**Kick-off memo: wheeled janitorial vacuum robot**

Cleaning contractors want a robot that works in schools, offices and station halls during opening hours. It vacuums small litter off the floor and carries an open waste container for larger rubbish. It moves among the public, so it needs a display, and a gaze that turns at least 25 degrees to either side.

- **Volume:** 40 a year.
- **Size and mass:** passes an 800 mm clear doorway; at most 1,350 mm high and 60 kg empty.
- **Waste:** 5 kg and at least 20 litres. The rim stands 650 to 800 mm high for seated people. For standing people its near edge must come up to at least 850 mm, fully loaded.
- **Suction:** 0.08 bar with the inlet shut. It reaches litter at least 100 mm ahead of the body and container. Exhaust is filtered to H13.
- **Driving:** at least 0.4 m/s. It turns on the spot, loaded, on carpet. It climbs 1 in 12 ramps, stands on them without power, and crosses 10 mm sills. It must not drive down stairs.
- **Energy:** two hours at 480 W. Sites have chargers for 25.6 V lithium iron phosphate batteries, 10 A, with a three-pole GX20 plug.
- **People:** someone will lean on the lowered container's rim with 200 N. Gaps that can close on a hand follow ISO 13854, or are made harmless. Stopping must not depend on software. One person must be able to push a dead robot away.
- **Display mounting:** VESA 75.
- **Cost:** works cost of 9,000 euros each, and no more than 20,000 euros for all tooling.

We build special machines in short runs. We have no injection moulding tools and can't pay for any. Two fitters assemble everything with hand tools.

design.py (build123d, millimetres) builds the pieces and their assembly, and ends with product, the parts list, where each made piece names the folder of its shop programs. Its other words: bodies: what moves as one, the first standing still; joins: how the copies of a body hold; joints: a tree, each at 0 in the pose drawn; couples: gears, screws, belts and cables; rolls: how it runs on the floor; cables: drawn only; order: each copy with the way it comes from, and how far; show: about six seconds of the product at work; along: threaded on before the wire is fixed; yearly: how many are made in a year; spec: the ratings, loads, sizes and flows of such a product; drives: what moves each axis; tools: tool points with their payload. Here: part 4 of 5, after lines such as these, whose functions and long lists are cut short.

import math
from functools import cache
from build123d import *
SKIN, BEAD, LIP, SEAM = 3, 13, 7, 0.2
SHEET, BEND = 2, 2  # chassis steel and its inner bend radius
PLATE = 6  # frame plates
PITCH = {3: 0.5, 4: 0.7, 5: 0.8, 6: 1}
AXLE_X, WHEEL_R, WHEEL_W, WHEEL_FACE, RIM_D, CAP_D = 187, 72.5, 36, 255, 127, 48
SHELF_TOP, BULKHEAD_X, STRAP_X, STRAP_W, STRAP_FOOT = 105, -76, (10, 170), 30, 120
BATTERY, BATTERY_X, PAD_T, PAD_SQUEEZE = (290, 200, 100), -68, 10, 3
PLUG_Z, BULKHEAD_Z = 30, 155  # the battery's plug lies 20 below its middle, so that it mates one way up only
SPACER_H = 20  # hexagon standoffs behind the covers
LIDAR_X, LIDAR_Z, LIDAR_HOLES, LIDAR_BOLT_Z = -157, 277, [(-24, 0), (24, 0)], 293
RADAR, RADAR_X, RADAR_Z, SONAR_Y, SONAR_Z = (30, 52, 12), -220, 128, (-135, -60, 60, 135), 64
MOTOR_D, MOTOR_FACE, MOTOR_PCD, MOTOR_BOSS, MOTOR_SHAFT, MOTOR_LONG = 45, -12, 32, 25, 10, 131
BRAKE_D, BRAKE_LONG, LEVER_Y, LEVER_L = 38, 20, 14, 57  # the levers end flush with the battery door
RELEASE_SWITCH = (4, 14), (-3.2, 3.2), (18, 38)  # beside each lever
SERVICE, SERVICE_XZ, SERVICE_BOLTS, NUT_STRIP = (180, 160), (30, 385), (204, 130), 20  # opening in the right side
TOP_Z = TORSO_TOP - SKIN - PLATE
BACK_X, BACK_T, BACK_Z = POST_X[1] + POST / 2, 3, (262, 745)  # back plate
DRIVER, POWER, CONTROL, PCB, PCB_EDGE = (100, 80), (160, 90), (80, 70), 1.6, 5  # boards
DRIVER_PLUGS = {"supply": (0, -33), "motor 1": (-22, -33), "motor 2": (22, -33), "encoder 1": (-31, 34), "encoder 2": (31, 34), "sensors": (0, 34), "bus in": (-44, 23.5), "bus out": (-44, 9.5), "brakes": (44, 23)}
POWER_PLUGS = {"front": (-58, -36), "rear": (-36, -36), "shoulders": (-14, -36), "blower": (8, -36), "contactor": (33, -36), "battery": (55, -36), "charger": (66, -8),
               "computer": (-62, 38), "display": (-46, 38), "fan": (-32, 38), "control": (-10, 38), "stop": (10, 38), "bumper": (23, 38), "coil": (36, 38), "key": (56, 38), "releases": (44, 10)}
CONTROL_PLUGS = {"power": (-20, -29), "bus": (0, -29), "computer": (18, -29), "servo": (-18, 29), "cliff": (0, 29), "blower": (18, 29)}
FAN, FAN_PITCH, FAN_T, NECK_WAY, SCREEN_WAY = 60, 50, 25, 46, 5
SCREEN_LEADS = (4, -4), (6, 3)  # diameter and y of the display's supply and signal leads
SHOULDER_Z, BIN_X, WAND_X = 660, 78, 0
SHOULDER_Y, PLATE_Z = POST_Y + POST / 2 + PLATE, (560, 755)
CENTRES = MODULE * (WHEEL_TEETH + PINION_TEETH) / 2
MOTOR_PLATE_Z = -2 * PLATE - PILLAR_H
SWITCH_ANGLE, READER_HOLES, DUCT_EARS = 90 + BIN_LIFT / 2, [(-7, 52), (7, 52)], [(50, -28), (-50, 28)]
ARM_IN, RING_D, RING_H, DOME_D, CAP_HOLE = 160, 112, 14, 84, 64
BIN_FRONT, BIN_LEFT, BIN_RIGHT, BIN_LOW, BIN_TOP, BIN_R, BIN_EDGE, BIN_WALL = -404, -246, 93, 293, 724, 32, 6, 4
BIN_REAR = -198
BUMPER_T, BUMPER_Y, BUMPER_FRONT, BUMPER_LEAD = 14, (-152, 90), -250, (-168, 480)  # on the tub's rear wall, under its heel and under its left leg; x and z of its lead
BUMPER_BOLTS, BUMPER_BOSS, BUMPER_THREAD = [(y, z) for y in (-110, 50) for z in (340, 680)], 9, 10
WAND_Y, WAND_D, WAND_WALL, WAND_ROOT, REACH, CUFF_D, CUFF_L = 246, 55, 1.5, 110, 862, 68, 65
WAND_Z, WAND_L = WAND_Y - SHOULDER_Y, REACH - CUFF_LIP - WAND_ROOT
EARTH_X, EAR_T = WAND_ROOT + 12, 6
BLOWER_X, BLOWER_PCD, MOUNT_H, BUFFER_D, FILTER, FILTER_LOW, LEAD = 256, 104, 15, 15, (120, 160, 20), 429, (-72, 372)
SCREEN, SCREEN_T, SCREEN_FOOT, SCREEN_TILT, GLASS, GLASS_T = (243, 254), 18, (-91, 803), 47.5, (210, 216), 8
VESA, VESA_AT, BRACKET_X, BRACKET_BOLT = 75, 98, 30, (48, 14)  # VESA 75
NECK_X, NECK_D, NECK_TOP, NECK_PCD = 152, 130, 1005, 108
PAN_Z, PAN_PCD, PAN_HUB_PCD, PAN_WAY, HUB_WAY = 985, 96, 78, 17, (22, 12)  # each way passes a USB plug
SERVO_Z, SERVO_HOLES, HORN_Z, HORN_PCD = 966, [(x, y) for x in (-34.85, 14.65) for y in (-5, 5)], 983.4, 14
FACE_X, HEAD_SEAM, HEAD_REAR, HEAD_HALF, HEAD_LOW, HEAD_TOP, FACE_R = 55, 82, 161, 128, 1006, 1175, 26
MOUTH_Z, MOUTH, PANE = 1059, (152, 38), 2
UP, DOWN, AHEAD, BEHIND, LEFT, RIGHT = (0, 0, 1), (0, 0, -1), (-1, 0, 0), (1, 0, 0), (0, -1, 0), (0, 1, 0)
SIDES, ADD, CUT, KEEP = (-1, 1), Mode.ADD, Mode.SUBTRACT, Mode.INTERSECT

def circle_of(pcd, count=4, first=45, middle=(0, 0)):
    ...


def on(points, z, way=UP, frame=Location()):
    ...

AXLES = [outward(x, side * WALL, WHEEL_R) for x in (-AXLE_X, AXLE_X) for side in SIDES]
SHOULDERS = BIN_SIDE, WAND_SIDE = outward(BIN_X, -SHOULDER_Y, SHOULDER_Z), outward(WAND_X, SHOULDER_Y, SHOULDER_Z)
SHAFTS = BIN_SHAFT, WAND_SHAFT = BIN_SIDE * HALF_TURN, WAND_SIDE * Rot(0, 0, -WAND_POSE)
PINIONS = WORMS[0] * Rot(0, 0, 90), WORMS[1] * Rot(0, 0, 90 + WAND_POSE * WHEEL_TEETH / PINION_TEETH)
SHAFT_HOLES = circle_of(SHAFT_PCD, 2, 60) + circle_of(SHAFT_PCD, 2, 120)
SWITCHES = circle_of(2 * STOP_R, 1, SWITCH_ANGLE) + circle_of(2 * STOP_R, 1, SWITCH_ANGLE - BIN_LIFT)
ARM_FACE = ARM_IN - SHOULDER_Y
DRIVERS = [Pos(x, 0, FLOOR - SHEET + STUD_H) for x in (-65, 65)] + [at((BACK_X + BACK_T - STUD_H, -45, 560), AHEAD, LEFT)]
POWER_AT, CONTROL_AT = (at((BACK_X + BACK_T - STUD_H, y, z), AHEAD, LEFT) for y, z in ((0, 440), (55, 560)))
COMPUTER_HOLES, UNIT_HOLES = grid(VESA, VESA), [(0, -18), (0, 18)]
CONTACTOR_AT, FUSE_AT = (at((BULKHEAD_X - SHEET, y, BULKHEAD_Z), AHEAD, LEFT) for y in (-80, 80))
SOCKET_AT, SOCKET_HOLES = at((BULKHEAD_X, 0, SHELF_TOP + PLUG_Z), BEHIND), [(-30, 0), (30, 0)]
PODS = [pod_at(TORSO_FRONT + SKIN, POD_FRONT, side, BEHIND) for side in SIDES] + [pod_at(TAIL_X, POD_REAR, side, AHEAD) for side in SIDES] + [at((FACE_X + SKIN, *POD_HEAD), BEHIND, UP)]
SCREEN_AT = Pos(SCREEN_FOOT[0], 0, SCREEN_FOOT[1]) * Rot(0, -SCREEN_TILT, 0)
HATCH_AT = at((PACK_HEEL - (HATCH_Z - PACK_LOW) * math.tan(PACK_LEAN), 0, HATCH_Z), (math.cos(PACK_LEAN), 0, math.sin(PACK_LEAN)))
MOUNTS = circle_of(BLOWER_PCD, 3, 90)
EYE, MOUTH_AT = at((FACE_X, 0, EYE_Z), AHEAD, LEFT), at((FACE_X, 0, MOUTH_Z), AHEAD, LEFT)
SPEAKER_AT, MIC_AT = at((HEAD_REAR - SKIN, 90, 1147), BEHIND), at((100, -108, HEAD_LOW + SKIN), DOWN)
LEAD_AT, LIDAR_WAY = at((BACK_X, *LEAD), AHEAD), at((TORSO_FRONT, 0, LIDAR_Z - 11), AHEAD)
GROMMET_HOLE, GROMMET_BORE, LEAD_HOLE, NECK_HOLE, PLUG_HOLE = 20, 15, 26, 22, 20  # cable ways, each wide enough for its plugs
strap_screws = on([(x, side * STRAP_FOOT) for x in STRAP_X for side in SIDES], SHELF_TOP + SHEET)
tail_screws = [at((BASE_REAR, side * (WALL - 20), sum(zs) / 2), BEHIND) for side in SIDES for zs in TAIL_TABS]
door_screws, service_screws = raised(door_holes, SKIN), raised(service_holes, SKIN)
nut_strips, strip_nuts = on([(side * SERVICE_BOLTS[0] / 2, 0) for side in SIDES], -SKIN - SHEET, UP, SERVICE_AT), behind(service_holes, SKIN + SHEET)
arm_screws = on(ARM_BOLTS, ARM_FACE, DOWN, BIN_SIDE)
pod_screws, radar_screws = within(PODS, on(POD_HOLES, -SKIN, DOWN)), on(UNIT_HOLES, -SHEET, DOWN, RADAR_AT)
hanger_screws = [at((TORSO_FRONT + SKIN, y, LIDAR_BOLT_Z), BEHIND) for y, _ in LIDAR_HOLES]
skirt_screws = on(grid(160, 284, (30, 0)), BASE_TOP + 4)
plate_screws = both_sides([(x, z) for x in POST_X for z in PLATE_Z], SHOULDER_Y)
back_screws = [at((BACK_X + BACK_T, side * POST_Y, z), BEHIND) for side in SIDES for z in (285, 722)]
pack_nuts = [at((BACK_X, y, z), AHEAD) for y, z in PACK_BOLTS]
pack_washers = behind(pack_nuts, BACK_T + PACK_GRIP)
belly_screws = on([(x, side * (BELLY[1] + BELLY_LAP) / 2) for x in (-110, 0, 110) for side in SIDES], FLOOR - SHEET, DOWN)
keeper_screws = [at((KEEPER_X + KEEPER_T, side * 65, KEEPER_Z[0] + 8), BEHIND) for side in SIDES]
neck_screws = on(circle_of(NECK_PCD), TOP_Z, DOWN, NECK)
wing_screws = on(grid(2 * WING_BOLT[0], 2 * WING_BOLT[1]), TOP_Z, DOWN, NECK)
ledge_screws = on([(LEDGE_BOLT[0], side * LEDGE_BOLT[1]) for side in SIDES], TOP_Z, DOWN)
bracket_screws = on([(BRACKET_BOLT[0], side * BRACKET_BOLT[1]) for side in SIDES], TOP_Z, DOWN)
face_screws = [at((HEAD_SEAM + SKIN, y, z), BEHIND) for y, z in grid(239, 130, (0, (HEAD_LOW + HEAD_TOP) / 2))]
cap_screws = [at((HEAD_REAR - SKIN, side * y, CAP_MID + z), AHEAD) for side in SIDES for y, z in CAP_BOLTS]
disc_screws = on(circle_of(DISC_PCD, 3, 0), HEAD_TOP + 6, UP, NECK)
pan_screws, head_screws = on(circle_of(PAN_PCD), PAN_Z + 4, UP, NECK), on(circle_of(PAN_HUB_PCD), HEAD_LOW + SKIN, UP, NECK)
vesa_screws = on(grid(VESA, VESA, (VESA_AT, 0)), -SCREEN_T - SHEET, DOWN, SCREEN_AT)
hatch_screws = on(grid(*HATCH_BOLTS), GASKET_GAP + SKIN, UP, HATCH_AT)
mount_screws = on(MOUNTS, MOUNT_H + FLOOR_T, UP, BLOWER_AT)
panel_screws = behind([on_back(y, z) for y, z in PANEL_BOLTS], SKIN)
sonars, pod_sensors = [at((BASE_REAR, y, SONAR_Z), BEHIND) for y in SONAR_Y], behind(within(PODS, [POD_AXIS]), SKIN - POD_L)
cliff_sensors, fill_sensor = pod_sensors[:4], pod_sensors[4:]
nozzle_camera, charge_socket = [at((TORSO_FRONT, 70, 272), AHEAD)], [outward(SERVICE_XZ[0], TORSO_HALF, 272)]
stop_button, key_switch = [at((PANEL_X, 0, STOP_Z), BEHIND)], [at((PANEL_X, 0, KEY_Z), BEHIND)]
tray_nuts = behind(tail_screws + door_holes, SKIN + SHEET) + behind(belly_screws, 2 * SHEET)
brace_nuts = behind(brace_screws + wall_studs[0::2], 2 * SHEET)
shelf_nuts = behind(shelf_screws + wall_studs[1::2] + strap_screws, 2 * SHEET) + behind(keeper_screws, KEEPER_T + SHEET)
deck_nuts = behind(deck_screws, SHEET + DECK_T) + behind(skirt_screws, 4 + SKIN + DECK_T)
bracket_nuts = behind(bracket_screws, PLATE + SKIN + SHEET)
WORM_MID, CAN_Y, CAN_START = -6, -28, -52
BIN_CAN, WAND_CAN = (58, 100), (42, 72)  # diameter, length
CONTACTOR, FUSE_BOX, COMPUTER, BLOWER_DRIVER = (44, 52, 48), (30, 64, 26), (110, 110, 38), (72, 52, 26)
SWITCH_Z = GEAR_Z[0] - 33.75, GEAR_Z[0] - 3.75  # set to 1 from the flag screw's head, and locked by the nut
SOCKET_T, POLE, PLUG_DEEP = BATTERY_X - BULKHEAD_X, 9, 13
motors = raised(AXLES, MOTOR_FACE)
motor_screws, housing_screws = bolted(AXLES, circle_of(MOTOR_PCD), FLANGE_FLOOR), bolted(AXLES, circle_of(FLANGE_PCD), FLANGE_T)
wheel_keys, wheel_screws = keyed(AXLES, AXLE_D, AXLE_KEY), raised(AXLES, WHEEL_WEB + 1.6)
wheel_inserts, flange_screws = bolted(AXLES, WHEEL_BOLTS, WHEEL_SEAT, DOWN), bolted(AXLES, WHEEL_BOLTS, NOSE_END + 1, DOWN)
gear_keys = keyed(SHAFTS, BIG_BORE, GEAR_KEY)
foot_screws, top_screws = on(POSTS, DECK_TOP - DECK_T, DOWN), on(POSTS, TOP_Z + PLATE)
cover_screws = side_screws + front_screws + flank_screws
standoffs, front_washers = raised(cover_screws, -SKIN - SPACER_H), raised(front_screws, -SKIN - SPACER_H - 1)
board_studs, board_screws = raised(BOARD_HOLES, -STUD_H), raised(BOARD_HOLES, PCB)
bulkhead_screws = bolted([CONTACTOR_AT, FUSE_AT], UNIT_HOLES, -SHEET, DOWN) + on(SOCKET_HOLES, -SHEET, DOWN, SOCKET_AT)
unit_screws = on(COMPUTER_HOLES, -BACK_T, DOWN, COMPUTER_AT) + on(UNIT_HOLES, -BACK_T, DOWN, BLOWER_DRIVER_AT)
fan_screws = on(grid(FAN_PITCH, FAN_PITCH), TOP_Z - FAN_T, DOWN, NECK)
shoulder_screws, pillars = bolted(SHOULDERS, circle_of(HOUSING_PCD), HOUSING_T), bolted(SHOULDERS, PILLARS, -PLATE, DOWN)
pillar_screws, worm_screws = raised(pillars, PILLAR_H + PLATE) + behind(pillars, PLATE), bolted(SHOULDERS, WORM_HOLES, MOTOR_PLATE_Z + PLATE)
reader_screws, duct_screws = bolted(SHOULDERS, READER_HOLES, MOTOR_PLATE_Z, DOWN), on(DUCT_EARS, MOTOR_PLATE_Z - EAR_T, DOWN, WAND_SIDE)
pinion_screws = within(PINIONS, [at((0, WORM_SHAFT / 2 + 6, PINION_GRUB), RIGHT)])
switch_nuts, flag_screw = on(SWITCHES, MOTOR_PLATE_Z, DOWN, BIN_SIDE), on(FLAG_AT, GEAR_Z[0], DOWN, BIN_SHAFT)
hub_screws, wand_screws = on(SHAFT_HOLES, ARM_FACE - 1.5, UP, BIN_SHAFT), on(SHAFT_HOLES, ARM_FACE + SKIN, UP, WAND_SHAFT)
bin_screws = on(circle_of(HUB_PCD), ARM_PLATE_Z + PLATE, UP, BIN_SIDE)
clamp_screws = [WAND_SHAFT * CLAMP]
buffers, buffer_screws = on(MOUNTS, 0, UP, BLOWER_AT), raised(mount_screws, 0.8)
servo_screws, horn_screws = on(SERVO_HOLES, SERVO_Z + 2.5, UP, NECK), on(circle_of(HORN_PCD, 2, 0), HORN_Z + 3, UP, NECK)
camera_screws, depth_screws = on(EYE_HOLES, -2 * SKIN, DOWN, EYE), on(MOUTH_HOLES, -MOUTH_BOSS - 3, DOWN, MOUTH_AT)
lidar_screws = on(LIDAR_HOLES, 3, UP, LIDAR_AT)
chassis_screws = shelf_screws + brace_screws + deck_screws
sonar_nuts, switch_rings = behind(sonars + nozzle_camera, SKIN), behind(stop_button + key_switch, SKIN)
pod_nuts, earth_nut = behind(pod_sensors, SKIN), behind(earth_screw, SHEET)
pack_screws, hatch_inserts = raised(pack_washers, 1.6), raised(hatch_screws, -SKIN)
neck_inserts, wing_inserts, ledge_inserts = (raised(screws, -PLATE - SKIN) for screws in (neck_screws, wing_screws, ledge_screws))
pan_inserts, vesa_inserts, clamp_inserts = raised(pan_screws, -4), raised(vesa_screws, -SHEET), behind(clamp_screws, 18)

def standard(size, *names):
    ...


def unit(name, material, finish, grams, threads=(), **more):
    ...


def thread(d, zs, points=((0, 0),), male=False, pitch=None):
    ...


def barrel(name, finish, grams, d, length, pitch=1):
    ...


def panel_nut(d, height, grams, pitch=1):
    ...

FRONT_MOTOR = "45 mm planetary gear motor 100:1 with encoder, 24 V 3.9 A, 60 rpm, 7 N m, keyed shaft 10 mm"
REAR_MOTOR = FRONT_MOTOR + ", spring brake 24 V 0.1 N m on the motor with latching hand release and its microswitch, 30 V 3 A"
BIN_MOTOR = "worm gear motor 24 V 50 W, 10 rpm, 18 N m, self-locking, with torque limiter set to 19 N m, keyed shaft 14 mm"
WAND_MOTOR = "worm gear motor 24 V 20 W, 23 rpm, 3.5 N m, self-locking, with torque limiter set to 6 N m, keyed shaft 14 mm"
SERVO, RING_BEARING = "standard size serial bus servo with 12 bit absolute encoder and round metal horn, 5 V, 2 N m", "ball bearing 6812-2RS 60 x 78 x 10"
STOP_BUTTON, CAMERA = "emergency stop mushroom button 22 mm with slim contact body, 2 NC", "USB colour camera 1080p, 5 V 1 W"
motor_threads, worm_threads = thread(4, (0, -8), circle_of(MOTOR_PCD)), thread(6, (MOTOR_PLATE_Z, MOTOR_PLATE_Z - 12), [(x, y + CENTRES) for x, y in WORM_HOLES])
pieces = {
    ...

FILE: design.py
    **standard("TAPPING 3.5x9.5", "Servo screw"),
    **standard("TAPPING 3.5x13", "Panel screw"),
    **standard("CLINCH M5", "Tray nut", "Brace nut", "Shelf nut", "Deck nut", "Bracket nut", "Strip nut"),
    **standard("STANDOFF M3x10", "Board standoff"),
    **standard("INSERT M4x8", "Hatch insert", "Screen insert", "Ledge insert", "Wing insert", "Pan insert", "Wheel insert"),
    **standard("INSERT M5x8", "Clamp insert", "Neck insert"),
    **standard("CLINCH M6", "Pack nut"),
    **standard("NYLON M6", "Pack washer"),
    **standard("ISO7089 M4", "Buffer washer"),
    **standard("ISO7089 M5", "Front washer"),
    **standard("ISO7089 M6", "Wheel washer"),
    **standard("BEARING 6002", "Wheel bearing inner", "Wheel bearing outer"),
    **standard("ORING 56x2", "Arm O-ring"),
    **{name: unit("parallel key DIN6885 A 5 x 5 x 16, steel C45", "steel C45", "steel", 2.93) for name in ("Wheel key", "Gear key", "Pinion key")},
    **{f"{name} washer": unit("large or penny washer ISO7093 M5, 15 x 1, zinc steel", "mild steel", "zinc steel", 1.21) for name in ("Cover", "Tail", "Door", "Service", "Bumper")},
    "Neck bush": unit(f"push-in cable bush for a {NECK_HOLE} mm hole, {PLATE} long", "rubber", "black rubber", 0.8),
    "Screen bush": unit(f"split sealing grommet for a {LEAD_HOLE} mm hole, for cables of 4 and 6 mm", "rubber EPDM", "black rubber", 8),
    "Head bush": unit("slit oval push-in cable bush for a 22 x 12 mm slot, 3 long", "rubber", "black rubber", 0.5),
    "Blower grommet": unit("rubber grommet for a 20 mm hole, 20 x 15, 3 mm panel", "rubber", "black rubber", 1.9, flexible=True),
    "Edge guard": unit("U-section edge trim for 3 mm sheet, cut to length", "rubber EPDM", "black rubber", 25, flexible=True),
    "Stop pin": unit("hardened dowel pin 10 m6 x 40, steel, ISO 8734", "hardened steel, 60 HRC", "ground steel", 24.66),
    "Ring bearing inner": unit(RING_BEARING, "bearing steel", "steel", 35),
    "Ring bearing outer": unit(RING_BEARING, "bearing steel", "steel", 68),
    "Axle circlip": unit("shaft circlip DIN 471 15 x 1, groove 14.3 x 1.1", "spring steel", "blackened steel", 0.7, flexible=True),
    "Ring circlip": unit("shaft circlip DIN 471 60 x 2, groove 57 x 2.15", "spring steel", "blackened steel", 13, flexible=True),
    "Axle seal": unit("rotary shaft seal 15 x 32 x 7, type A, nbr", "rubber NBR", "black rubber", 8),
    "Duct seal": unit("rotary shaft seal 60 x 72 x 8, type A, nbr", "rubber NBR", "black rubber", 18),
    "Cover standoff": unit("male-female hexagon standoff M5 x 20 + 8, 8 across flats, brass", "brass", "brass", 9.15, thread(5, (-1.2, -8), male=True) + thread(5, (SPACER_H, SPACER_H - 10))),
    "Frame nut": unit("T-slot nut with spring ball for 30 mm profile, slot 8, M6", "mild steel", "zinc steel", 7, thread(6, (1.5, -4.5))),
    "Front nut": unit("T-slot nut with spring ball for 30 mm profile, slot 8, M5", "mild steel", "zinc steel", 7, thread(5, (1.5, -4.5))),
    "Thumb screw": unit("knurled thumb screw M4 x 10, with collar, head 16 x 9.5", "stainless steel 303", "stainless steel", 8.5, thread(4, (0, -10), male=True)),
    "Cliff sensor nut": panel_nut(12, 4, 4),
    "Fill sensor nut": panel_nut(12, 4, 4),
    "Sensor nut": panel_nut(18, 4, 8),
    "Charge socket nut": panel_nut(20, 2, 2.4),
    "Switch nut": panel_nut(22, 3, 6, 1.5),
    "Limit switch nut": panel_nut(8, 4, 3),
    "Front motor": unit(FRONT_MOTOR, "steel and zinc", "steel", 800, motor_threads),
    "Front motor shaft": unit(FRONT_MOTOR, "steel C45", "steel", 18),
    "Rear motor": unit(REAR_MOTOR, "steel and zinc", "steel", 900, motor_threads),
    "Rear motor shaft": unit(REAR_MOTOR, "steel C45", "steel", 18),
    "Brake lever": unit(REAR_MOTOR, "mild steel", "zinc steel", 20),
    "Brake switch": unit(REAR_MOTOR, "PA6", "black plastic", 2),
    "Bin motor": unit(BIN_MOTOR, "aluminium and steel", "grey paint", 1650, worm_threads),

    "Bin motor shaft": unit(BIN_MOTOR, "steel C45", "steel", 70),
    "Wand motor": unit(WAND_MOTOR, "aluminium and steel", "grey paint", 900, worm_threads),
    "Wand motor shaft": unit(WAND_MOTOR, "steel C45", "steel", 70),
    "Servo": unit(SERVO, "PA6-GF30", "black plastic", 59),
    "Servo output": unit(SERVO, "aluminium", "aluminium", 4, thread(3, (HORN_Z - SERVO_Z, HORN_Z - SERVO_Z - 2.5), circle_of(HORN_PCD, 4, 0))),
    "Encoder ring": unit("magnetic pole ring 60 x 76 x 8 for an absolute encoder", "aluminium and ferrite", "black", 40),
    "Encoder reader": unit("absolute ring encoder read head, 5 V, PWM output", "PA6", "black plastic", 8, thread(3, (MOTOR_PLATE_Z + PLATE, MOTOR_PLATE_Z + PLATE + 8), READER_HOLES)),
    "Limit switch": unit("inductive proximity switch M8 x 1, 2 mm, 5 to 30 V", "brass", "nickel", 12, thread(8, SWITCH_Z[::-1], male=True, pitch=1)),
    # 35 L/s is 16.5 m/s in the wand
    "Blower": unit("brushless vacuum blower 24 V 350 W, 130 mm, 0.08 bar sealed, 35 L/s at 0.035 bar, with thermal cut-out and keyed plug", "aluminium and steel", "aluminium", 950, thread(4, (0, -11.5), MOUNTS)),
    "Blower buffer": unit("rubber buffer mount 15 x 15 M4, stud 10 mm and tapped hole", "rubber and steel", "black rubber", 8, thread(4, (0, -10), male=True) + thread(4, (MOUNT_H, MOUNT_H - 4))),
    "Blower driver": unit("brushless motor driver 24 V 20 A with fuse", "aluminium", "black", 140, thread(4, (0, 8), UNIT_HOLES)),
    "Filter": unit("HEPA filter cassette H13 120 x 160 x 20 with foam rim", "foam", "white", 70),
    "Filter mat": unit("coarse dust filter mat G3, 10 thick, cut to size", "foam", "white", 6),
    "Dust bag": unit("fleece dust bag 6 L with rubber collar 55 mm", "fabric", "white fabric", 45),
    "Hose": unit("suction hose 55 mm bore, antistatic", "rubber", "black rubber", 60),
    "Hose clip": unit("worm drive hose clip 50-70 x 12", "stainless steel 304", "stainless steel", 22),
    "Fan": unit("60 mm case fan, 25 deep, 12 V 2 W", "PBT-GF30", "black plastic", 64),
    "Battery": unit("LiFePO4 battery 25.6 V 40 Ah with protection board, thermistor, recessed pull grip and polarised blind-mate plug", "ABS", "black plastic", 9000),
    "Battery socket": unit("polarised blind-mate battery socket with floating contacts, 2 poles, 75 A", "PA6-GF30", "black plastic", 45, thread(4, (0, SOCKET_T), SOCKET_HOLES)),
    "Main fuse": unit("MIDI fuse 60 A 32 V in covered holder", "PA6", "black plastic", 50, thread(4, (0, 8), UNIT_HOLES)),
    "Contactor": unit("DC contactor 100 A, coil 24 V 4 W", "PA6", "black plastic", 190, thread(4, (0, 8), UNIT_HOLES)),
    "Computer": unit("embedded computer 12 V 25 W with loudspeaker output, VESA 75", "aluminium", "black", 450, thread(4, (0, 8), COMPUTER_HOLES)),
    "Display": unit("touch display module 12 inch, 216 x 210, 12 V 6 W", "glass", "#aab0c4 plastic", 480),
    "Camera": unit(CAMERA, "ABS", "#46484e plastic", 25),
    "Camera lens": unit(CAMERA, "glass", "#b4b8c4 plastic", 1),
    "Depth camera": unit("USB stereo depth camera, 5 V 2 W", "aluminium", "black", 110),
    "Lidar": unit("2D lidar 12 m, 5 V 1 W", "ABS", "black plastic", 47),
    "Radar": unit("60 GHz obstacle radar 3 m, 5 V 1 W, PWM output, works through plastic covers", "PA6", "black plastic", 25, thread(4, (0, 8), UNIT_HOLES)),
    "Speaker": unit("flat 40 mm loudspeaker, 8 ohm 1 W", "zinc steel", "black", 11),
    "Microphone": unit("electret microphone 9.7 mm with lead", "aluminium", "aluminium", 0.6),
    "Sonar": barrel("ultrasonic range sensor M18, 5 V", "black plastic", 12, 18, 16),
    "Nozzle camera": barrel("USB bullet camera M18, 120 degrees, 5 V 1 W", "black plastic", 15, 18, 26),
    "Cliff sensor": barrel("infrared time-of-flight cliff sensor M12, 1 m, 5 V", "black plastic", 6, 12, 18),
    "Fill sensor": barrel("infrared time-of-flight range sensor M12, 1 m, 5 V", "black plastic", 6, 12, 18),
    "Bumper": unit("pressure-sensitive safety bumper to EN ISO 13856-3, 14 thick, made to size, with lead, 1 NC 30 V 2 A", "foam and aluminium", "#72747c rubber", 325,
                   [{"male": False, "d": 5, "pitch": PITCH[5], "from": [BIN_REAR - BIN_WALL, y, z], "to": [BIN_REAR - BIN_WALL + BUMPER_THREAD, y, z]} for y, z in BUMPER_BOLTS]),
    "Charge socket": barrel("GX20 charging socket, front mounted, 3 female contacts, 15 A", "nickel", 19, 20, 14),
    "Stop button": barrel(STOP_BUTTON, "yellow plastic", 42, 22, 47, 1.5),
    "Stop button head": unit(STOP_BUTTON, "PA6", "red plastic", 14),
    "Key switch": barrel("22 mm key switch with slim contact body, on and off, 10 A", "chrome", 56, 22, 45, 1.5),
}


def copies(piece, *numbers):
    return [f"{piece}-{n}" for n in numbers]


def first(*names):
    return [f"{name}-1" for name in names]


def nth(n, *names):
    return [f"{name}-{n}" for name in names]


def share(n, each):
    """The numbers of the copies that belong to the nth of several equal groups."""
    return range((n - 1) * each + 1, n * each + 1)


def joined(how, host, *others):
    return [[other, host, how] for other in others]


def xyz(vector):
    return [round(value, 4) for value in vector]


def out_of(place, sign=1):
    return xyz(Plane(place).z_dir * sign)


def put(names, way=None, travel=60, path=None):
    step = {"put": names if isinstance(names, list) else first(names)}
    return [{**step, "path": path} if path else {**step, "from": list(way), "travel": travel} if way else step]


def drive_in(piece, places, numbers=None, travel=30, sign=1):
    """Fasteners go in along their own axes, one step for each direction."""
    ways = {}
    for n in numbers or share(1, len(places)):
        ways.setdefault(tuple(out_of(places[n - 1], sign)), []).append(f"{piece}-{n}")
    return [step for way, names in ways.items() for step in put(names, way, travel)]


def built(name, steps, way=None, travel=60, path=None):
    return [{"group": name, "steps": steps}] + put(["@" + name], way, travel, path)


WHEELS = ["front left wheel", "front right wheel", "rear left wheel", "rear right wheel"]
WHEEL_MOTORS = [(f"{end} motor-{n}", f"{end} motor shaft-{n}") for end in ("Front", "Rear") for n in (1, 2)]
ARMS, ARM_MOTORS = ["bin", "wand"], [first("Bin motor", "Bin motor shaft"), first("Wand motor", "Wand motor shaft")]
ARM_PLATES = first("Bin shoulder plate", "Wand shoulder plate")

bodies = {"frame": first("Chassis tray")}
for n, name in enumerate(WHEELS, 1):
    bodies[name] = nth(n, "Wheel", "Wheel hub", "Wheel key", "Tyre", "Hub cap", "Axle", "Bearing spacer", "Axle circlip", "Wheel washer", "Wheel screw") + copies("Wheel bearing inner", *share(n, 2)) + [WHEEL_MOTORS[n - 1][1]]
    bodies[name] += copies("Wheel insert", *share(n, 4)) + copies("Flange screw", *share(n, 4))
for n, name in enumerate(ARMS, 1):
    bodies[name] = nth(n, "Shoulder shaft", "Ring spacer", "Gear wheel", "Gear key", "Stop pin", "Ring circlip", "Encoder ring", "Shoulder ring", "Shoulder dome") + copies("Ring bearing inner", *share(n, 2))
    bodies[name + " pinion"] = nth(n, "Pinion", "Pinion key", "Pinion set screw") + [ARM_MOTORS[n - 1][1]]
bodies["bin"] += first("Bin", "Liner", "Bumper", "Arm hub", "Arm plate", "Flag screw")
for name, count in (("Hub screw", 4), ("Bin screw", 4), ("Arm sleeve", 8), ("Arm plate screw", 8), ("Bumper washer", 4), ("Bumper screw", 4)):
    bodies["bin"] += copies(name, *share(1, count))
bodies["wand"] += first("Wand arm", "Wand", "Cuff", "Arm O-ring", "Clamp insert", "Clamp screw") + copies("Wand arm screw", *share(1, 4))
bodies["head"] = first("Head shell", "Head face", "Pan hub", "Servo output", "Top disc", "Disc lid", "Bezel", "Camera window", "Camera", "Camera lens", "Slot window", "Depth camera", "Speaker", "Microphone") + ["Ring bearing inner-5", "Ring circlip-3"]
bodies["head"] += first("Fill sensor", "Fill sensor nut") + ["Sensor pod-5"] + copies("Pod screw", *share(5, 2))
for name, count in (("Horn screw", 2), ("Head bush", 2), ("Head screw", 4), ("Column cap", 2), ("Cap screw", 4), ("Disc screw", 3), ("Face screw", 4), ("Camera screw", 2), ("Depth camera screw", 2)):
    bodies["head"] += copies(name, *share(1, count))

joins = [
    # "press" also stands for clinch nuts and standoffs, which are swaged in, and for knurled inserts, which are melted in
    # Bearing bores, seal rims and inserts are drawn at their nominal sizes, without their makers' oversize
    *joined("press", "Chassis tray-1", *copies("Tray nut", *share(1, 14))),
    *joined("press", "Front brace-1", *copies("Brace nut", *share(1, 4))),
    *joined("press", "Nut strip-1", *copies("Strip nut", 1, 2)),
    *joined("press", "Nut strip-2", *copies("Strip nut", 3, 4)),
    *joined("press", "Belly plate-1", *copies("Board standoff", *share(1, 8))),
    *joined("press", "Battery shelf-1", *copies("Shelf nut", *share(1, 12))),
    *joined("press", "Deck-1", *copies("Deck nut", *share(1, 10))),
    *joined("press", "Back plate-1", *copies("Board standoff", *range(9, 21)), *copies("Pack nut", *share(1, 4))),
    *joined("press", "Top plate-1", *copies("Neck bush", 1, 2), "Screen bush-1"),
    *joined("press", "Pan hub-1", *copies("Head bush", 1, 2)),
    *joined("press", "Screen bracket-1", *copies("Bracket nut", 1, 2)),
    *joined("press", "Canister-1", *copies("Hatch insert", *share(1, 4)), *first("Filter", "Dust bag")),
    *joined("press", "Neck post-1", *copies("Neck insert", *share(1, 4)), *copies("Pan insert", *share(1, 4))),
    *joined("press", "Column wing-1", *copies("Wing insert", 2, 4)),
    *joined("press", "Column wing-2", *copies("Wing insert", 1, 3)),
    *joined("press", "Screen housing-1", *copies("Screen insert", *share(1, 4))),
    *joined("press", "Ledge-1", *copies("Ledge insert", 1, 2)),
    ["Clamp insert-1", "Wand arm-1", "press"], ["Wand-1", "Wand arm-1", "clamp"], ["Cuff-1", "Wand-1", "glue"],
    ["Duct seal-1", "Suction duct-1", "press"], ["Ring bearing outer-5", "Pan housing-1", "press"], ["Ring bearing inner-5", "Pan hub-1", "press"],
    ["Hose clip-1", "Hose-1", "clamp"],
    *joined("press", "Hose-1", *first("Suction duct", "Canister")),  # the pack's end has a bead and no clip: it unplugs with the pack
    *joined("glue", "Base side-1", *first("Nose bead left", "Tail bead left")),
    *joined("glue", "Base side-2", *first("Nose bead right", "Tail bead right")),
    *joined("glue", "Torso shell-1", *copies("Corner bead", 1, 2), *copies("Nut strip", 1, 2)),
    *joined("glue", "Back panel-1", *first("Back bead left", "Back bead right")),
    *joined("glue", "Canister-1", *first("Blower housing", "Door gasket"), *copies("Pack side", 1, 2)),
    *joined("glue", "Blower housing-1", *copies("Pack side", 1, 2)),
    *joined("glue", "Head shell-1", *first("Speaker", "Microphone")),
    ["Crown bead-1", "Top deck-1", "glue"], ["Battery pad-1", "Battery keeper-1", "glue"], ["Blower seal-1", "Blower-1", "glue"], ["Filter mat-1", "Service cover-1", "glue"],
    ["Camera window-1", "Bezel-1", "glue"], ["Slot window-1", "Head face-1", "glue"],
    ["Display-1", "Screen housing-1", "glue"], ["Disc lid-1", "Top disc-1", "glue"],  # double-sided tape, which peels off for service
    ["Shoulder ring-1", "Bin-1", "snap"], ["Shoulder ring-2", "Wand arm-1", "snap"], ["Liner-1", "Bin-1", "rests"], ["Bag grid-1", "Canister-1", "rests"],
]
for n in share(1, 4):
    joins += [nth(n, "Tyre", "Wheel") + ["glue"], nth(n, "Hub cap", "Wheel") + ["snap"]]
    joins += joined("press", f"Bearing housing-{n}", f"Axle seal-{n}", *copies("Wheel bearing outer", *share(n, 2)))
    joins += joined("press", f"Axle-{n}", f"Wheel key-{n}", *copies("Wheel bearing inner", *share(n, 2)))
    joins += joined("press", f"Wheel-{n}", *copies("Wheel insert", *share(n, 4)))
for n in (1, 2):
    joins += [nth(n, "Stop pin", "Gear wheel") + ["press"], nth(n, "Shoulder dome", "Shoulder ring") + ["glue"], nth(n, "Felt ring", "Shoulder housing") + ["glue"]]
    joins += joined("press", f"Shoulder housing-{n}", *copies("Ring bearing outer", *share(n, 2)))
    joins += [nth(n, "Encoder ring", "Shoulder shaft") + ["glue"], [f"Pinion key-{n}", ARM_MOTORS[n - 1][1], "press"]]
    joins += joined("press", f"Shoulder shaft-{n}", f"Gear key-{n}", *copies("Ring bearing inner", *share(n, 2)))


def bearing(name, n):
    return nth(n, name + " inner", name + " outer")


def wheel_module(n):
    """The bearings are pressed in by their outer rings; a sleeve backs the outboard inner ring while the axle is pressed through.
    The motor comes down into the open tray, and slides onto the housing's spigot."""
    out, back = out_of(AXLES[n - 1]), out_of(AXLES[n - 1], -1)
    motor = put(list(WHEEL_MOTORS[n - 1]) + nth(n - 2, "Brake lever", "Brake switch") * (n > 2)) + put(nth(n, "Motor flange"), out) + drive_in("Motor screw", motor_screws, share(n, 4))
    hub = (put(nth(n, "Bearing housing")) + put(bearing("Wheel bearing", 2 * n - 1), back) + put(nth(n, "Bearing spacer"), out) + put(bearing("Wheel bearing", 2 * n), out)
           + put(nth(n, "Axle"), back, 90) + put(nth(n, "Axle circlip"), out) + put(nth(n, "Axle seal"), out) + drive_in("Wheel key", wheel_keys, [n], 60))
    return built(f"hub {n}", hub, out) + built(f"motor {n}", motor, path=[[0, 17.5 * back[1], 0], [0, 0, 200]]) + drive_in("Housing screw", housing_screws, share(n, 4), 80)


def pod(n):
    """A pod with its sensor, screwed on behind its panel."""
    sensor, nut = nth(n, "Cliff sensor", "Cliff sensor nut") if n < 5 else first("Fill sensor", "Fill sensor nut")
    steps = put(nth(n, "Sensor pod")) + put([sensor], out_of(pod_sensors[n - 1])) + put([nut], out_of(pod_nuts[n - 1]), 30)
    return built(f"pod {n}", steps, out_of(PODS[n - 1]), 400 if n < 3 else 30) + drive_in("Pod screw", pod_screws, share(n, 2))


def washered(name, places, numbers=None, travel=30):
    """Screws, each on its wide washer."""
    return drive_in(f"{name} washer", places, numbers, travel) + drive_in(f"{name} screw", places, numbers, travel)


def wheel(n):
    out, back = out_of(AXLES[n - 1]), out_of(AXLES[n - 1], -1)
    steps = put(nth(n, "Wheel")) + drive_in("Wheel insert", wheel_inserts, share(n, 4)) + put(nth(n, "Wheel hub"), back) + drive_in("Flange screw", flange_screws, share(n, 4)) + put(nth(n, "Tyre"), out)
    return built(f"wheel {n}", steps, out) + [step for name in ("Wheel washer", "Wheel screw", "Hub cap") for step in put(nth(n, name), out)]


def shoulder(n):
    out, back = out_of(SHOULDERS[n - 1]), out_of(SHOULDERS[n - 1], -1)
    drive = (put(nth(n, "Motor plate")) + put(ARM_MOTORS[n - 1], back) + drive_in("Gearbox screw", worm_screws, share(n, 4), 60) + put(nth(n, "Pinion key"), xyz(Plane(PINIONS[n - 1]).x_dir), 200)
             + put(nth(n, "Pinion"), out) + drive_in("Pinion set screw", pinion_screws, [n], 15) + put(nth(n, "Encoder reader"), out) + drive_in("Reader screw", reader_screws, share(n, 2), 80))
    if n == 1:
        drive += put(copies("Limit switch", 1, 2), back, 80) + drive_in("Limit switch nut", switch_nuts, travel=80)
    steps = (put([ARM_PLATES[n - 1]]) + put(nth(n, "Shoulder housing"), out) + drive_in("Shoulder screw", shoulder_screws, share(n, 4))
             + put(bearing("Ring bearing", 2 * n - 1), back) + put(nth(n, "Ring spacer"), out) + put(bearing("Ring bearing", 2 * n), out) + put(nth(n, "Felt ring"), out) + put(nth(n, "Shoulder shaft"), out, 120)
             + drive_in("Gear key", gear_keys, [n], 200) + built(f"gear {n}", put(nth(n, "Gear wheel")) + put(nth(n, "Stop pin"), back) + (put("Flag screw", back) if n == 1 else []), back, 80)
             + put(nth(n, "Ring circlip"), back) + put(nth(n, "Encoder ring"), back) + drive_in("Pillar", pillars, share(n, 4), 100) + drive_in("Pillar screw", pillar_screws, share(n + 2, 4))
             + built(f"drive {n}", drive, back, 80) + drive_in("Pillar screw", pillar_screws, share(n, 4), 80))
    if n == 2:
        steps += built("duct", put("Suction duct") + put("Duct seal", out), back, 80) + drive_in("Duct screw", duct_screws, travel=20)
    return built(f"shoulder {n}", steps, path=[[0, 0, -12], [0, 240 * out[1], 0]]) + drive_in("Shoulder plate screw", plate_screws, share(n, 4))


def base_side(n, hand):
    out = [0, SIDES[n - 1], 0]
    return built(f"side {n}", put(nth(n, "Base side")) + put(f"Nose bead {hand}", [0, -out[1], 0]) + put(f"Tail bead {hand}", [0, -out[1], 0]), out, 90)


WAND_OUT, GLASS_OUT, HATCH_OUT = xyz(Plane(WAND_SHAFT).x_dir), out_of(SCREEN_AT), out_of(HATCH_AT)
shelf = (put("Battery shelf") + drive_in("Shelf nut", shelf_nuts, travel=15) + put(copies("Battery strap", 1, 2), UP, 120) + drive_in("Strap screw", strap_screws, travel=120)
         + put(first("Contactor", "Main fuse"), AHEAD) + put("Battery socket", BEHIND, 340) + drive_in("Bulkhead screw", bulkhead_screws))
brace = put("Front brace") + drive_in("Brace nut", brace_nuts, travel=40) + put("Radar", AHEAD) + drive_in("Radar screw", radar_screws, travel=90)
deck = put("Deck") + drive_in("Deck nut", deck_nuts, travel=15) + put("Edge guard", UP) + put(copies("Post", *share(1, 4)), UP) + drive_in("Post foot screw", foot_screws, travel=60)
pan = put("Pan housing") + put(bearing("Ring bearing", 5), DOWN) + put("Pan hub", UP) + put(["Ring circlip-3"], DOWN) + put(copies("Head bush", 1, 2), UP)
neck = (put("Neck post") + drive_in("Neck insert", neck_inserts) + drive_in("Pan insert", pan_inserts) + put(first("Stop button", "Stop button head"), BEHIND)
        + put(["Switch nut-1"], path=[[-55, 0, 0], [0, 0, -160]]) + put("Key switch", BEHIND) + put(["Switch nut-2"], path=[[-55, 0, 0], [0, 0, -100]])
        + put(first("Servo", "Servo output"), UP, 90) + drive_in("Servo screw", servo_screws, travel=60) + built("pan", pan, UP) + drive_in("Pan screw", pan_screws, travel=50) + drive_in("Horn screw", horn_screws, travel=50))
screen = (put("Screen housing") + drive_in("Screen insert", vesa_inserts) + put("Display", GLASS_OUT)
          + built("bracket", put("Screen bracket") + drive_in("Bracket nut", bracket_nuts, travel=120), out_of(SCREEN_AT, -1)) + drive_in("Screen screw", vesa_screws))
head = (put("Head shell") + put(copies("Column cap", 1, 2), BEHIND, 80) + drive_in("Cap screw", cap_screws, travel=100) + put("Speaker", AHEAD, 100) + put("Microphone", path=[[0, 0, 30], [-40, 0, 0]]))
face = (put("Head face") + pod(5) + put("Bezel", AHEAD) + put(first("Camera", "Camera lens"), BEHIND) + drive_in("Camera screw", camera_screws, travel=50) + put(first("Camera window", "Slot window"), AHEAD)
        + put("Depth camera", BEHIND) + drive_in("Depth camera screw", depth_screws))
electronics = (put("Back plate") + put("Blower grommet", AHEAD) + drive_in("Pack nut", pack_nuts) + drive_in("Board standoff", board_studs, range(9, 21), sign=-1) + put(["Motor driver-3"] + first("Power board", "Control board", "Computer", "Blower driver"), AHEAD)
               + drive_in("Board screw", board_screws, range(9, 21), 60) + drive_in("Unit screw", unit_screws))
blower = put("Blower") + drive_in("Blower buffer", buffers) + put("Blower seal", UP)
pack = (put("Canister") + drive_in("Hatch insert", hatch_inserts, travel=60) + put("Blower housing", DOWN) + built("blower", blower, path=[[0, 0, -16.5], [-200, 0, 0]])
        + drive_in("Buffer washer", mount_screws, travel=40) + drive_in("Buffer screw", buffer_screws, travel=40) + put(["Pack side-1"], LEFT) + put(["Pack side-2"], RIGHT)
        + built("back", put("Back panel") + put(first("Back bead left", "Back bead right"), AHEAD), AHEAD, 120) + drive_in("Panel screw", panel_screws, travel=80) + put("Door gasket", HATCH_OUT))
belly = put("Belly plate") + drive_in("Board standoff", board_studs, share(1, 8), sign=-1) + put(copies("Motor driver", 1, 2), UP) + drive_in("Board screw", board_screws, share(1, 8))
lidar = put("Lidar hanger") + put("Lidar", DOWN) + drive_in("Lidar screw", lidar_screws, travel=50)
shell = (put("Torso shell") + put(copies("Corner bead", 1, 2), UP, 90) + put("Nozzle camera", AHEAD) + drive_in("Sensor nut", sonar_nuts, [5], 400) + pod(1) + pod(2)
         + built("lidar", lidar, AHEAD) + drive_in("Hanger screw", hanger_screws, travel=400) + put("Charge socket", RIGHT) + put("Charge socket nut", path=[[0, -30, 0], [300, 0, 0]])
         + [step for n in (1, 2) for step in built(f"strip {n}", put(nth(n, "Nut strip")) + drive_in("Strip nut", strip_nuts, share(n, 2)), path=[[0, -30, 0], [400, 0, 0]])])
tub = (put("Bin") + put("Arm plate", BEHIND, 240) + drive_in("Arm sleeve", arm_screws) + drive_in("Arm plate screw", arm_screws) + put("Bumper", BEHIND, 400)
       + [step for name in ("Bumper washer", "Bumper screw") for step in put(copies(name, *share(1, 4)), path=[[-30, 0, 0], [0, 0, 420]])])
wand_arm = put("Wand arm") + drive_in("Clamp insert", clamp_inserts, travel=120) + put("Arm O-ring", LEFT)
tail_panel = put("Tail panel") + drive_in("Sonar", sonars) + drive_in("Sensor nut", sonar_nuts, share(1, 4)) + pod(3) + pod(4)

# Screws that clamp only metal get medium thread locker, all but the earth screw. Those that bear on plastic or pass through it go in dry,
# since locker cracks ABS, and at 1 N m at most: under the covers' wide washers that is 7 MPa.
order = [
    *put("Chassis tray"), *drive_in("Tray nut", tray_nuts), *put("Earth screw", DOWN), *put("Earth nut", UP, 200),
    *[step for n in share(1, 4) for step in wheel_module(n)],
    *built("brace", brace, UP, 160), *built("shelf", shelf, UP, 160), *drive_in("Chassis screw", chassis_screws, share(1, 6), 100),
    *built("deck", deck, UP), *drive_in("Chassis screw", chassis_screws, share(2, 6), 100),
    *put("Base cover", UP, 780), *put("Skirt", UP, 600), *drive_in("Skirt screw", skirt_screws, travel=600),
    *built("belly", belly, DOWN), *drive_in("Belly screw", belly_screws),
    *drive_in("Cover standoff", standoffs, share(1, 4), 100), *base_side(1, "left"), *base_side(2, "right"), *washered("Cover", cover_screws, share(1, 4), 80),
    *built("tail", tail_panel, BEHIND), *washered("Tail", tail_screws), *[step for n in share(1, 4) for step in wheel(n)],
    *put(copies("Frame nut", 1, 3, 5, 7, 9, 11) + copies("Front nut", 1, 3), UP, 530), *put(copies("Frame nut", 2, 4, 6, 8, 10, 12) + copies("Front nut", 2, 4), UP, 160),
    *built("top", put("Top plate") + put(copies("Neck bush", 1, 2), DOWN), UP), *drive_in("Post top screw", top_screws),
    *built("crown", put("Crown bead") + put("Top deck", UP), UP, 200), *put("Fan", DOWN), *drive_in("Fan screw", fan_screws, travel=50),
    *built("neck", neck, UP), *drive_in("Neck screw", neck_screws),
    *built("wing 1", put(["Column wing-1"]) + drive_in("Wing insert", wing_inserts, (2, 4)), UP, 240),
    *built("wing 2", put(["Column wing-2"]) + drive_in("Wing insert", wing_inserts, (1, 3)), UP, 240), *drive_in("Wing screw", wing_screws),
    *built("screen", screen, AHEAD, 260), *drive_in("Bracket screw", bracket_screws), *put("Screen bush", path=[[0, 0, 12], [0, -300, 0]]),
    *built("ledge", put("Ledge") + drive_in("Ledge insert", ledge_inserts), AHEAD), *drive_in("Ledge screw", ledge_screws),
    *built("head", head, UP), *drive_in("Head screw", head_screws, travel=200),
    *put("Top disc", UP), *drive_in("Disc screw", disc_screws), *put("Disc lid", UP), *built("face", face, AHEAD), *drive_in("Face screw", face_screws, travel=160),
    *shoulder(1), *shoulder(2),
    *built("hose", put("Hose") + put("Hose clip", AHEAD), BEHIND, 200),  # the clip is tightened through the wand shoulder plate's window
    *built("electronics", electronics, BEHIND, 160), *drive_in("Back plate screw", back_screws, travel=120),  # the leads are plugged in while the frame is open
    *drive_in("Front washer", front_washers), *drive_in("Cover standoff", standoffs, range(5, 11)),
    *built("shell", shell, AHEAD, 500), *washered("Cover", cover_screws, range(5, 11)),
    *put("Arm hub", LEFT, 140), *drive_in("Hub screw", hub_screws, travel=140), *built("bin", tub, LEFT, 380), *drive_in("Bin screw", bin_screws, travel=120), *put("Liner", UP, 460),
    *built("wand arm", wand_arm, RIGHT, 140), *drive_in("Wand arm screw", wand_screws, travel=160),
    *built("wand", put("Wand") + put("Cuff", WAND_OUT, 80), WAND_OUT, 120), *drive_in("Clamp screw", clamp_screws, travel=60),
    *built("cap 1", put(["Shoulder ring-1"]) + put(["Shoulder dome-1"], LEFT), LEFT), *built("cap 2", put(["Shoulder ring-2"]) + put(["Shoulder dome-2"], RIGHT), RIGHT),
    *built("pack", pack, BEHIND, 140), *drive_in("Pack washer", pack_washers, travel=200), *drive_in("Pack screw", pack_screws, travel=200),
    *built("cover", put("Service cover") + put("Filter mat", LEFT), RIGHT), *washered("Service", service_screws),  # after the blower's and the shell's leads are plugged in
    *put("Filter", path=[[0, 0, 60], [200, 0, 0]]), *put("Bag grid", path=[[0, 0, 20], [8, 0, 30], [200, 0, 0]]), {"put": first("Dust bag"), "in_place": "opened"},  # the bag goes in folded
    *put("Bag door", HATCH_OUT), *drive_in("Thumb screw", hatch_screws),
    *put("Battery", BEHIND, 460), *built("keeper", put("Battery keeper") + put("Battery pad", AHEAD), BEHIND), *drive_in("Keeper screw", keeper_screws),
    *put("Battery door", BEHIND), *washered("Door", door_screws),
]


def hinge(name, place, axis, limits=None):
    return {"name": name, "type": "hinge", "on": "frame", "moves": name, "at": xyz(place.position), "axis": list(axis), **({"range": limits} if limits else {})}


# ---------------------------------------------------------------- cables


def cable(d, *corners, colour="black", carrier="frame", carried=0):
    """Straight runs between the corners, with bends of 3.5 diameters. The first few corners may be carried by a moving body."""
    points, through = [Vector(corner) for corner in corners], []
    runs = [(b - a).normalized() for a, b in zip(points, points[1:])]
    for k, (point, into, onward) in enumerate(zip(points, runs[:1] + runs, runs + runs[-1:])):
        body, lead = carrier if k < carried else "frame", 3.5 * d * math.tan(math.radians(into.get_angle(onward)) / 2)
        through += [[body, xyz(point + way * reach), xyz(way)] for way, reach in ([(into, -lead), (onward, lead)] if lead > 0.01 else [(into, 0)])]
    return {"d": d, "finish": f"{colour} rubber", "through": through}


def socket(board, plugs, name, pole=0):
    return tuple((board * Pos(plugs[name][0] + pole, plugs[name][1], PCB)).position)


def power(name, pole=0):
    return socket(POWER_AT, POWER_PLUGS, name, pole)


def control(name, pole=0):
    return socket(CONTROL_AT, CONTROL_PLUGS, name, pole)


def driver(n, name, pole=0):
    return socket(DRIVERS[n - 1], DRIVER_PLUGS, name, pole)


def before(end, x):
    """The last run of a cable, along x."""
    return (x, end[1], end[2]), end


def above(end, z):
    """The last run of a cable, along z."""
    return (end[0], end[1], z), end


def jumper(d, start, end, x, colour="black"):
    """Between two sockets that face forward."""
    return cable(d, *before(start, x)[::-1], *before(end, x), colour=colour)


def riser(d, start, z, x, end, colour="black"):
    """From the bulkhead up through the deck's window, back along it and up to a socket."""
    return cable(d, *start, (*start[-1][:2], z), (x, end[1], z), *before(end, x), colour=colour)


def to_tray(d, start, x, end, z, colour="black"):
    """From a socket down to the battery, round its right side and through the shelf to a wheel driver."""
    return cable(d, start, (x, *start[1:]), (x, start[1], OVER_BATTERY), (x, SHELF_WAY, OVER_BATTERY), (x, SHELF_WAY, z), *above(end, z), colour=colour)


def from_head(d, start, hub, way, x, end):
    """Through the pan hub, slack down the neck, through the top plate and down beside the right rear post."""
    hub, way = (NECK_X + hub[0], hub[1]), (NECK_X + way[0], way[1])
    return cable(d, *start, (*hub, HEAD_LOW + 18), (*hub, HORN_Z - 6), (hub[0] + 10, 1.1 * way[1], 915), (*way, 835), (*way, UNDER_FAN), (x, end[1], UNDER_FAN),
                 *before(end, x), carrier="head", carried=len(start) + 2)


def from_neck(d, start, way, x, end):
    way = NECK_X + way[0], way[1]
    return cable(d, *start, (*way, start[-1][2] - 35), (*way, SHOULDER_Z + 20), (x, end[1], SHOULDER_Z - 45), *before(end, x))


def to_screen(d, y, start, x):
    lane, back = (x, start[1]), (SCREEN_AT * Pos(VESA_AT, y, -GLASS_T)).position
    bend = back.Z - (SCREEN_WAY - back.X) / math.tan(math.radians(SCREEN_TILT))
    return cable(d, start, (*lane, start[2]), (x, 88, start[2] + 45), (x, 88, 755), (SCREEN_WAY, y, 755), (SCREEN_WAY, y, bend), tuple(back))


def wheel_cables(n):
    board, k, (x, y, z) = (n + 1) // 2, 2 - n % 2, motors[n - 1].position
    inward, side, end = -math.copysign(1, x), math.copysign(1, y), abs(y) - MOTOR_LONG
    leads = [(4, 25, MOTOR_D / 2, driver(board, f"motor {k}")), (3, 7, BRAKE_D / 2, driver(board, f"encoder {k}"))] + [(3, -7, BRAKE_D / 2, driver(board, "brakes", side))] * (board == 2)
    return [cable(d, (x + inward * r, side * (end + along_can), z), (x + inward * 45, side * (end + along_can), z), *above(plug, z + 4 * k)) for d, along_can, r, plug in leads]


def tail(place, length):
    return tuple((place * Pos(0, 0, -length)).position)


OVER_MOTORS, OVER_BATTERY, SHELF_WAY, UNDER_FAN = 99, 214, 128, 735
COMPUTER_FACE, BLOWER_FACE = BACK_X - COMPUTER[2], BACK_X - BLOWER_DRIVER[2]
SOCKET_Z, FUSE_FACE = SOCKET_AT.position.Z, BULKHEAD_X - SHEET - FUSE_BOX[2]
CONTACTOR_TOP, READER_TOP, READER_Y, CAN_Z = BULKHEAD_Z + CONTACTOR[1] / 2, SHOULDER_Z + 57, 73, SHOULDER_Z - CENTRES + CAN_Y
switch_tails = [tuple(place.position) for place in on(SWITCHES, SWITCH_Z[0], UP, BIN_SIDE)]
wand_earth = [tuple((WAND_SHAFT * Pos(point)).position) for point in ((EARTH_X, 0, WAND_Z - WAND_D / 2), (EARTH_X, 0, 45), (*SHAFT_HOLES[0], 45), (*SHAFT_HOLES[0], ARM_FACE + SKIN + 5))]
IN_ARM = -ARM_IN - 30

bumper_lead = [(x, BUMPER_Y[0] + 7, BUMPER_LEAD[1]) for x in (BIN_REAR + BUMPER_T, BUMPER_LEAD[0])] + [(BUMPER_LEAD[0], IN_ARM, z) for z in (BUMPER_LEAD[1], SHOULDER_Z)]
bumper_lead += [(BIN_X, y, SHOULDER_Z) for y in (IN_ARM, -SHOULDER_Y)]

# Rails, all on the power board
#   BAT 25.6 V, 60 A: battery, socket, main fuse. The charge socket feeds it through 1.5 mm2 cores and a 15 A fuse. The chassis bond is as thick as its leads.
#   DRIVE 25.6 V, 30 A: BAT through the contactor; fused 15 A front wheels, 15 A rear wheels, 10 A shoulders, 20 A blower.
#   LOGIC 25.6 V, 5 A: BAT through the key switch. From it +12 V, 5 A (computer, display, fan) and +5 V, 5 A (control board, servo).
#   SAFE 25.6 V, 2 A: LOGIC through its own fuse, both contacts of the stop button, the bin's bumper and both brakes' release switches,
#     all in series. It runs on to the drivers in the bus cable.
# SAFE feeds the contactor's coil, the relay in the servo's supply, the brake coils and the bridges' inhibit pins. So the stop button or a hand
# behind or under the bin cuts every drive and closes the rear wheels' spring brakes without any processor, and nothing drives while a brake is released by hand.
# The worms hold bin and wand; a pull of 150 to 190 N at the bin's front rim slips its limiter, and frees what its bumper holds.
# The charger's plug ties the socket's third contact to minus, which holds the contactor open, also without a processor.
#   Motor driver 1, 2 x 8 A: front motors (6.7 A at their peak) and their encoders, radar.
#   Motor driver 2, 2 x 8 A: rear motors, their encoders and brakes, two rear cliff sensors, four sonars.
#   Motor driver 3, 2 x 8 A: bin and wand motors, both encoder readers, the bin's two limit switches.
#   Control board: CAN to the three drivers, the servo's serial line, two front cliff sensors, the fill sensor, the blower driver's speed, serial line to the computer.
#   Computer: display, camera, depth camera, nozzle camera, lidar, speaker, microphone.
# Plugs that differ in voltage or job differ in series or number of poles.
# From full speed, 0.46 m/s, the robot stops within 60 mm; the cliff sensors look at the tyres' tracks, 295 ahead of the front axle and 230 behind the rear one.
# With the wand down it creeps at 0.2 m/s. A push of 27 N at the cuff slips the wand's limiter; its ring encoder shows that, and the wheels stop within 25 mm.
# Raised 30 degrees, the bin's rear lip is still ahead of the torso and the fill sensor looks down the liner. It goes on to 45 only
# if the liner is under half full; there it would spill from four fifths.
# Left out: cable ties, the service loops at shell, tail panel and belly plate, and the 120 ohm plug that ends the bus on motor driver 1
cables = [
    # battery, main fuse, contactor and its coil, charge socket
    jumper(6, (BATTERY_X + PLUG_DEEP, POLE, SOCKET_Z), (FUSE_FACE, FUSE_AT.position.Y, BULKHEAD_Z - 15), -128, "red"),
    riser(6, [(FUSE_FACE + 13, 72, BULKHEAD_Z + FUSE_BOX[1] / 2)], 250, 100, power("battery", -3.6), "red"),
    riser(6, [(BATTERY_X + PLUG_DEEP, -POLE, SOCKET_Z), (-115, -POLE, SOCKET_Z)], 243, 107, power("battery", 3.6)),
    riser(6, [(-110, -72, CONTACTOR_TOP)], 236, 114, power("contactor", -3.6), "red"),
    riser(6, [(-92, -72, CONTACTOR_TOP)], 229, 121, power("contactor", 3.6), "red"),
    riser(3, [(-101, -64, CONTACTOR_TOP)], 257, 92, power("coil")),
    cable(5, tail(charge_socket[0], 14), tail(charge_socket[0], 60), (SERVICE_XZ[0], *power("charger")[1:]), power("charger")),
    # wheel drivers' supplies, the one bond from minus to the chassis, and the bus with CAN and SAFE
    to_tray(5, power("front"), 100, driver(1, "supply"), 90, "red"),
    to_tray(5, power("rear"), 108, driver(2, "supply"), 84, "red"),
    cable(6, *before((BULKHEAD_X - 18, -POLE, SOCKET_Z - 6.5), -122)[::-1], (-122, -POLE, 76), *above(tuple((earth_nut[0] * Pos(0, 8, 0)).position), 76), colour="green"),
    jumper(3, control("bus"), driver(3, "bus in"), 137, "blue"),
    cable(3, *before(driver(3, "bus out"), 122)[::-1], (122, 0, OVER_BATTERY), (122, SHELF_WAY, OVER_BATTERY), (122, SHELF_WAY, 94), *above(driver(2, "bus in"), 94), colour="blue"),
    cable(3, *above(driver(2, "bus out"), 72)[::-1], *above(driver(1, "bus in"), 72), colour="blue"),
    # wheel motors with encoders and brakes, radar, rear cliff sensors, sonars
    *[lead for n in share(1, 4) for lead in wheel_cables(n)],
    cable(2.5, *before((RADAR_X, 0, RADAR_Z), -140)[::-1], (-140, 0, 90), *above(driver(1, "sensors"), 90), colour="grey"),
    *[cable(2.5, tail(place, 18), tail(place, 26), (120, side * SHELF_WAY, tail(place, 26)[2]), (120, side * SHELF_WAY, 78), *above(driver(2, "sensors", 7.5 * side), 78), colour="grey")
      for side, place in zip(SIDES, cliff_sensors[2:])],
    *[cable(2.5, tail(place, 16), *above(tail(place, 27), OVER_MOTORS)[::-1], *above(driver(2, "sensors", 3 * k - 4.5), OVER_MOTORS), colour="grey") for k, place in enumerate(sonars)],
    # shoulders: supply, motors, encoder readers, limit switches
    jumper(5, power("shoulders"), driver(3, "supply"), 126, "red"),
    cable(4, *above((0, -38, CAN_Z - BIN_CAN[0] / 2), 494)[::-1], (134, driver(3, "motor 2")[1], 494), *before(driver(3, "motor 2"), 134)),
    cable(4, *above((100, 38, CAN_Z - WAND_CAN[0] / 2), 494)[::-1], (134, driver(3, "motor 1")[1], 494), *before(driver(3, "motor 1"), 134)),
    cable(3, *above((BIN_X, -READER_Y, READER_TOP), 745)[::-1], (140, driver(3, "encoder 2")[1], 745), *before(driver(3, "encoder 2"), 140), colour="grey"),
    cable(3, *above((WAND_X, READER_Y, READER_TOP), 745)[::-1], (138, -37, 745), (138, -37, 622), *before(driver(3, "encoder 1"), 138), colour="grey"),
    *[cable(2.5, start, (start[0], -37 + 3 * k, start[2]), (139, -45 + 3 * k, start[2]), *before(driver(3, "sensors", -3 * k), 139), colour="grey") for k, start in enumerate(switch_tails[::-1])],
    # blower, and the lead that drains the wand's static charge into its shaft
    cable(2, *wand_earth, colour="green", carrier="wand", carried=len(wand_earth)),
    jumper(6, power("blower"), (BLOWER_FACE, -34, 335), 116, "red"),
    cable(3, *before(control("blower"), 132)[::-1], (132, 10, 500), *before((BLOWER_FACE, -70, 338), 128), colour="blue"),
    cable(6, (144, LEAD[0], 351), (144, *LEAD), (BLOWER_X - 36, *LEAD), (BLOWER_X, LEAD[0] - 6, 332), (BLOWER_X, -40, 332)),
    # control board, computer, display, fan, front cliff sensors, nozzle camera, lidar
    jumper(5, power("control"), control("power"), 134),
    jumper(4, power("computer"), (COMPUTER_FACE, 62, 368), 113),
    jumper(3, control("computer"), (COMPUTER_FACE, 24, 368), 116, "blue"),
    to_screen(*SCREEN_LEADS[0], power("display"), 128),
    to_screen(*SCREEN_LEADS[1], (COMPUTER_FACE, 86, 290), 92),
    cable(2.5, *before((NECK_X - FAN / 2, 20, TOP_Z - FAN_T / 2), 110)[::-1], (134, 82, 720), (134, 82, 512), *before(power("fan"), 134)),
    *[cable(2.5, tail(place, 18), tail(place, 30), (76, side * 66, 440), (131, 66, 490), *before(control("cliff", 3 * side), 131), colour="grey")
      for side, place in zip(SIDES, cliff_sensors)],
    cable(3, *before(tail(nozzle_camera[0], 26), 60)[::-1], *before((COMPUTER_FACE, 0, 290), 100)),
    cable(3, *before((LIDAR_X + 19, 0, LIDAR_WAY.position.Z), -100)[::-1], *before((COMPUTER_FACE, 0, 305), 70)),
    # the bumper, through the bin's hollow arm and shaft; the brakes' release switches
    cable(3, *bumper_lead, (BIN_X, -38, SHOULDER_Z), (119, -38, SHOULDER_Z), (119, -38, 600), *before(power("bumper"), 119), colour="yellow", carrier="bin", carried=len(bumper_lead)),
    *[to_tray(2.5, power("releases", 1.5 * side), 115 + 1.5 * side, (AXLE_X + 30, side * (LEVER_Y + 9), WHEEL_R + RELEASE_SWITCH[1][1]), OVER_MOTORS, "yellow") for side in SIDES],
    # stop button, key switch, servo
    from_neck(4, [tail(stop_button[0], 47), tail(stop_button[0], 62)], (4, -50), 127, power("stop")),
    from_neck(4, [tail(key_switch[0], 45), tail(key_switch[0], 70)], (-4, -50), 139, power("key")),
    from_neck(2.5, [(NECK_X + 10.1, 0, SERVO_Z - 21), (NECK_X + 24, 0, SERVO_Z - 21), (NECK_X + 24, 30, SERVO_Z - 21)], (-4, 50), 138, control("servo")),
    # head: camera, depth camera, speaker, microphone, fill sensor
    from_head(4, [tail(EYE, 16), tail(EYE, 40), (NECK_X - 2.5, PAN_WAY, 1070)], (-2.5, PAN_WAY), (-4, 42), 99, (COMPUTER_FACE, 80, 305)),
    from_head(4, before((FACE_X + 30, -PAN_WAY, MOUTH_Z), NECK_X - 2)[::-1], (-2, -PAN_WAY), (-4, -42), 106, (COMPUTER_FACE, 80, 320)),
    from_head(2.5, [tail(SPEAKER_AT, 5.5), tail(SPEAKER_AT, 20), (NECK_X + 2.5, PAN_WAY, 1060)], (2.5, PAN_WAY), (4, 50), 118, (COMPUTER_FACE, 76, 350)),
    from_head(2.5, [tail(MIC_AT, 4.5), tail(MIC_AT, 40), (NECK_X + 2.5, -PAN_WAY, 1049)], (2.5, -PAN_WAY), (4, -42), 118, (COMPUTER_FACE, 82, 362)),
    from_head(2.5, [tail(fill_sensor[0], 18), tail(fill_sensor[0], 26), (NECK_X + 6, PAN_WAY, 1080)], (6, PAN_WAY), (4, 42), 143, control("cliff")),
]
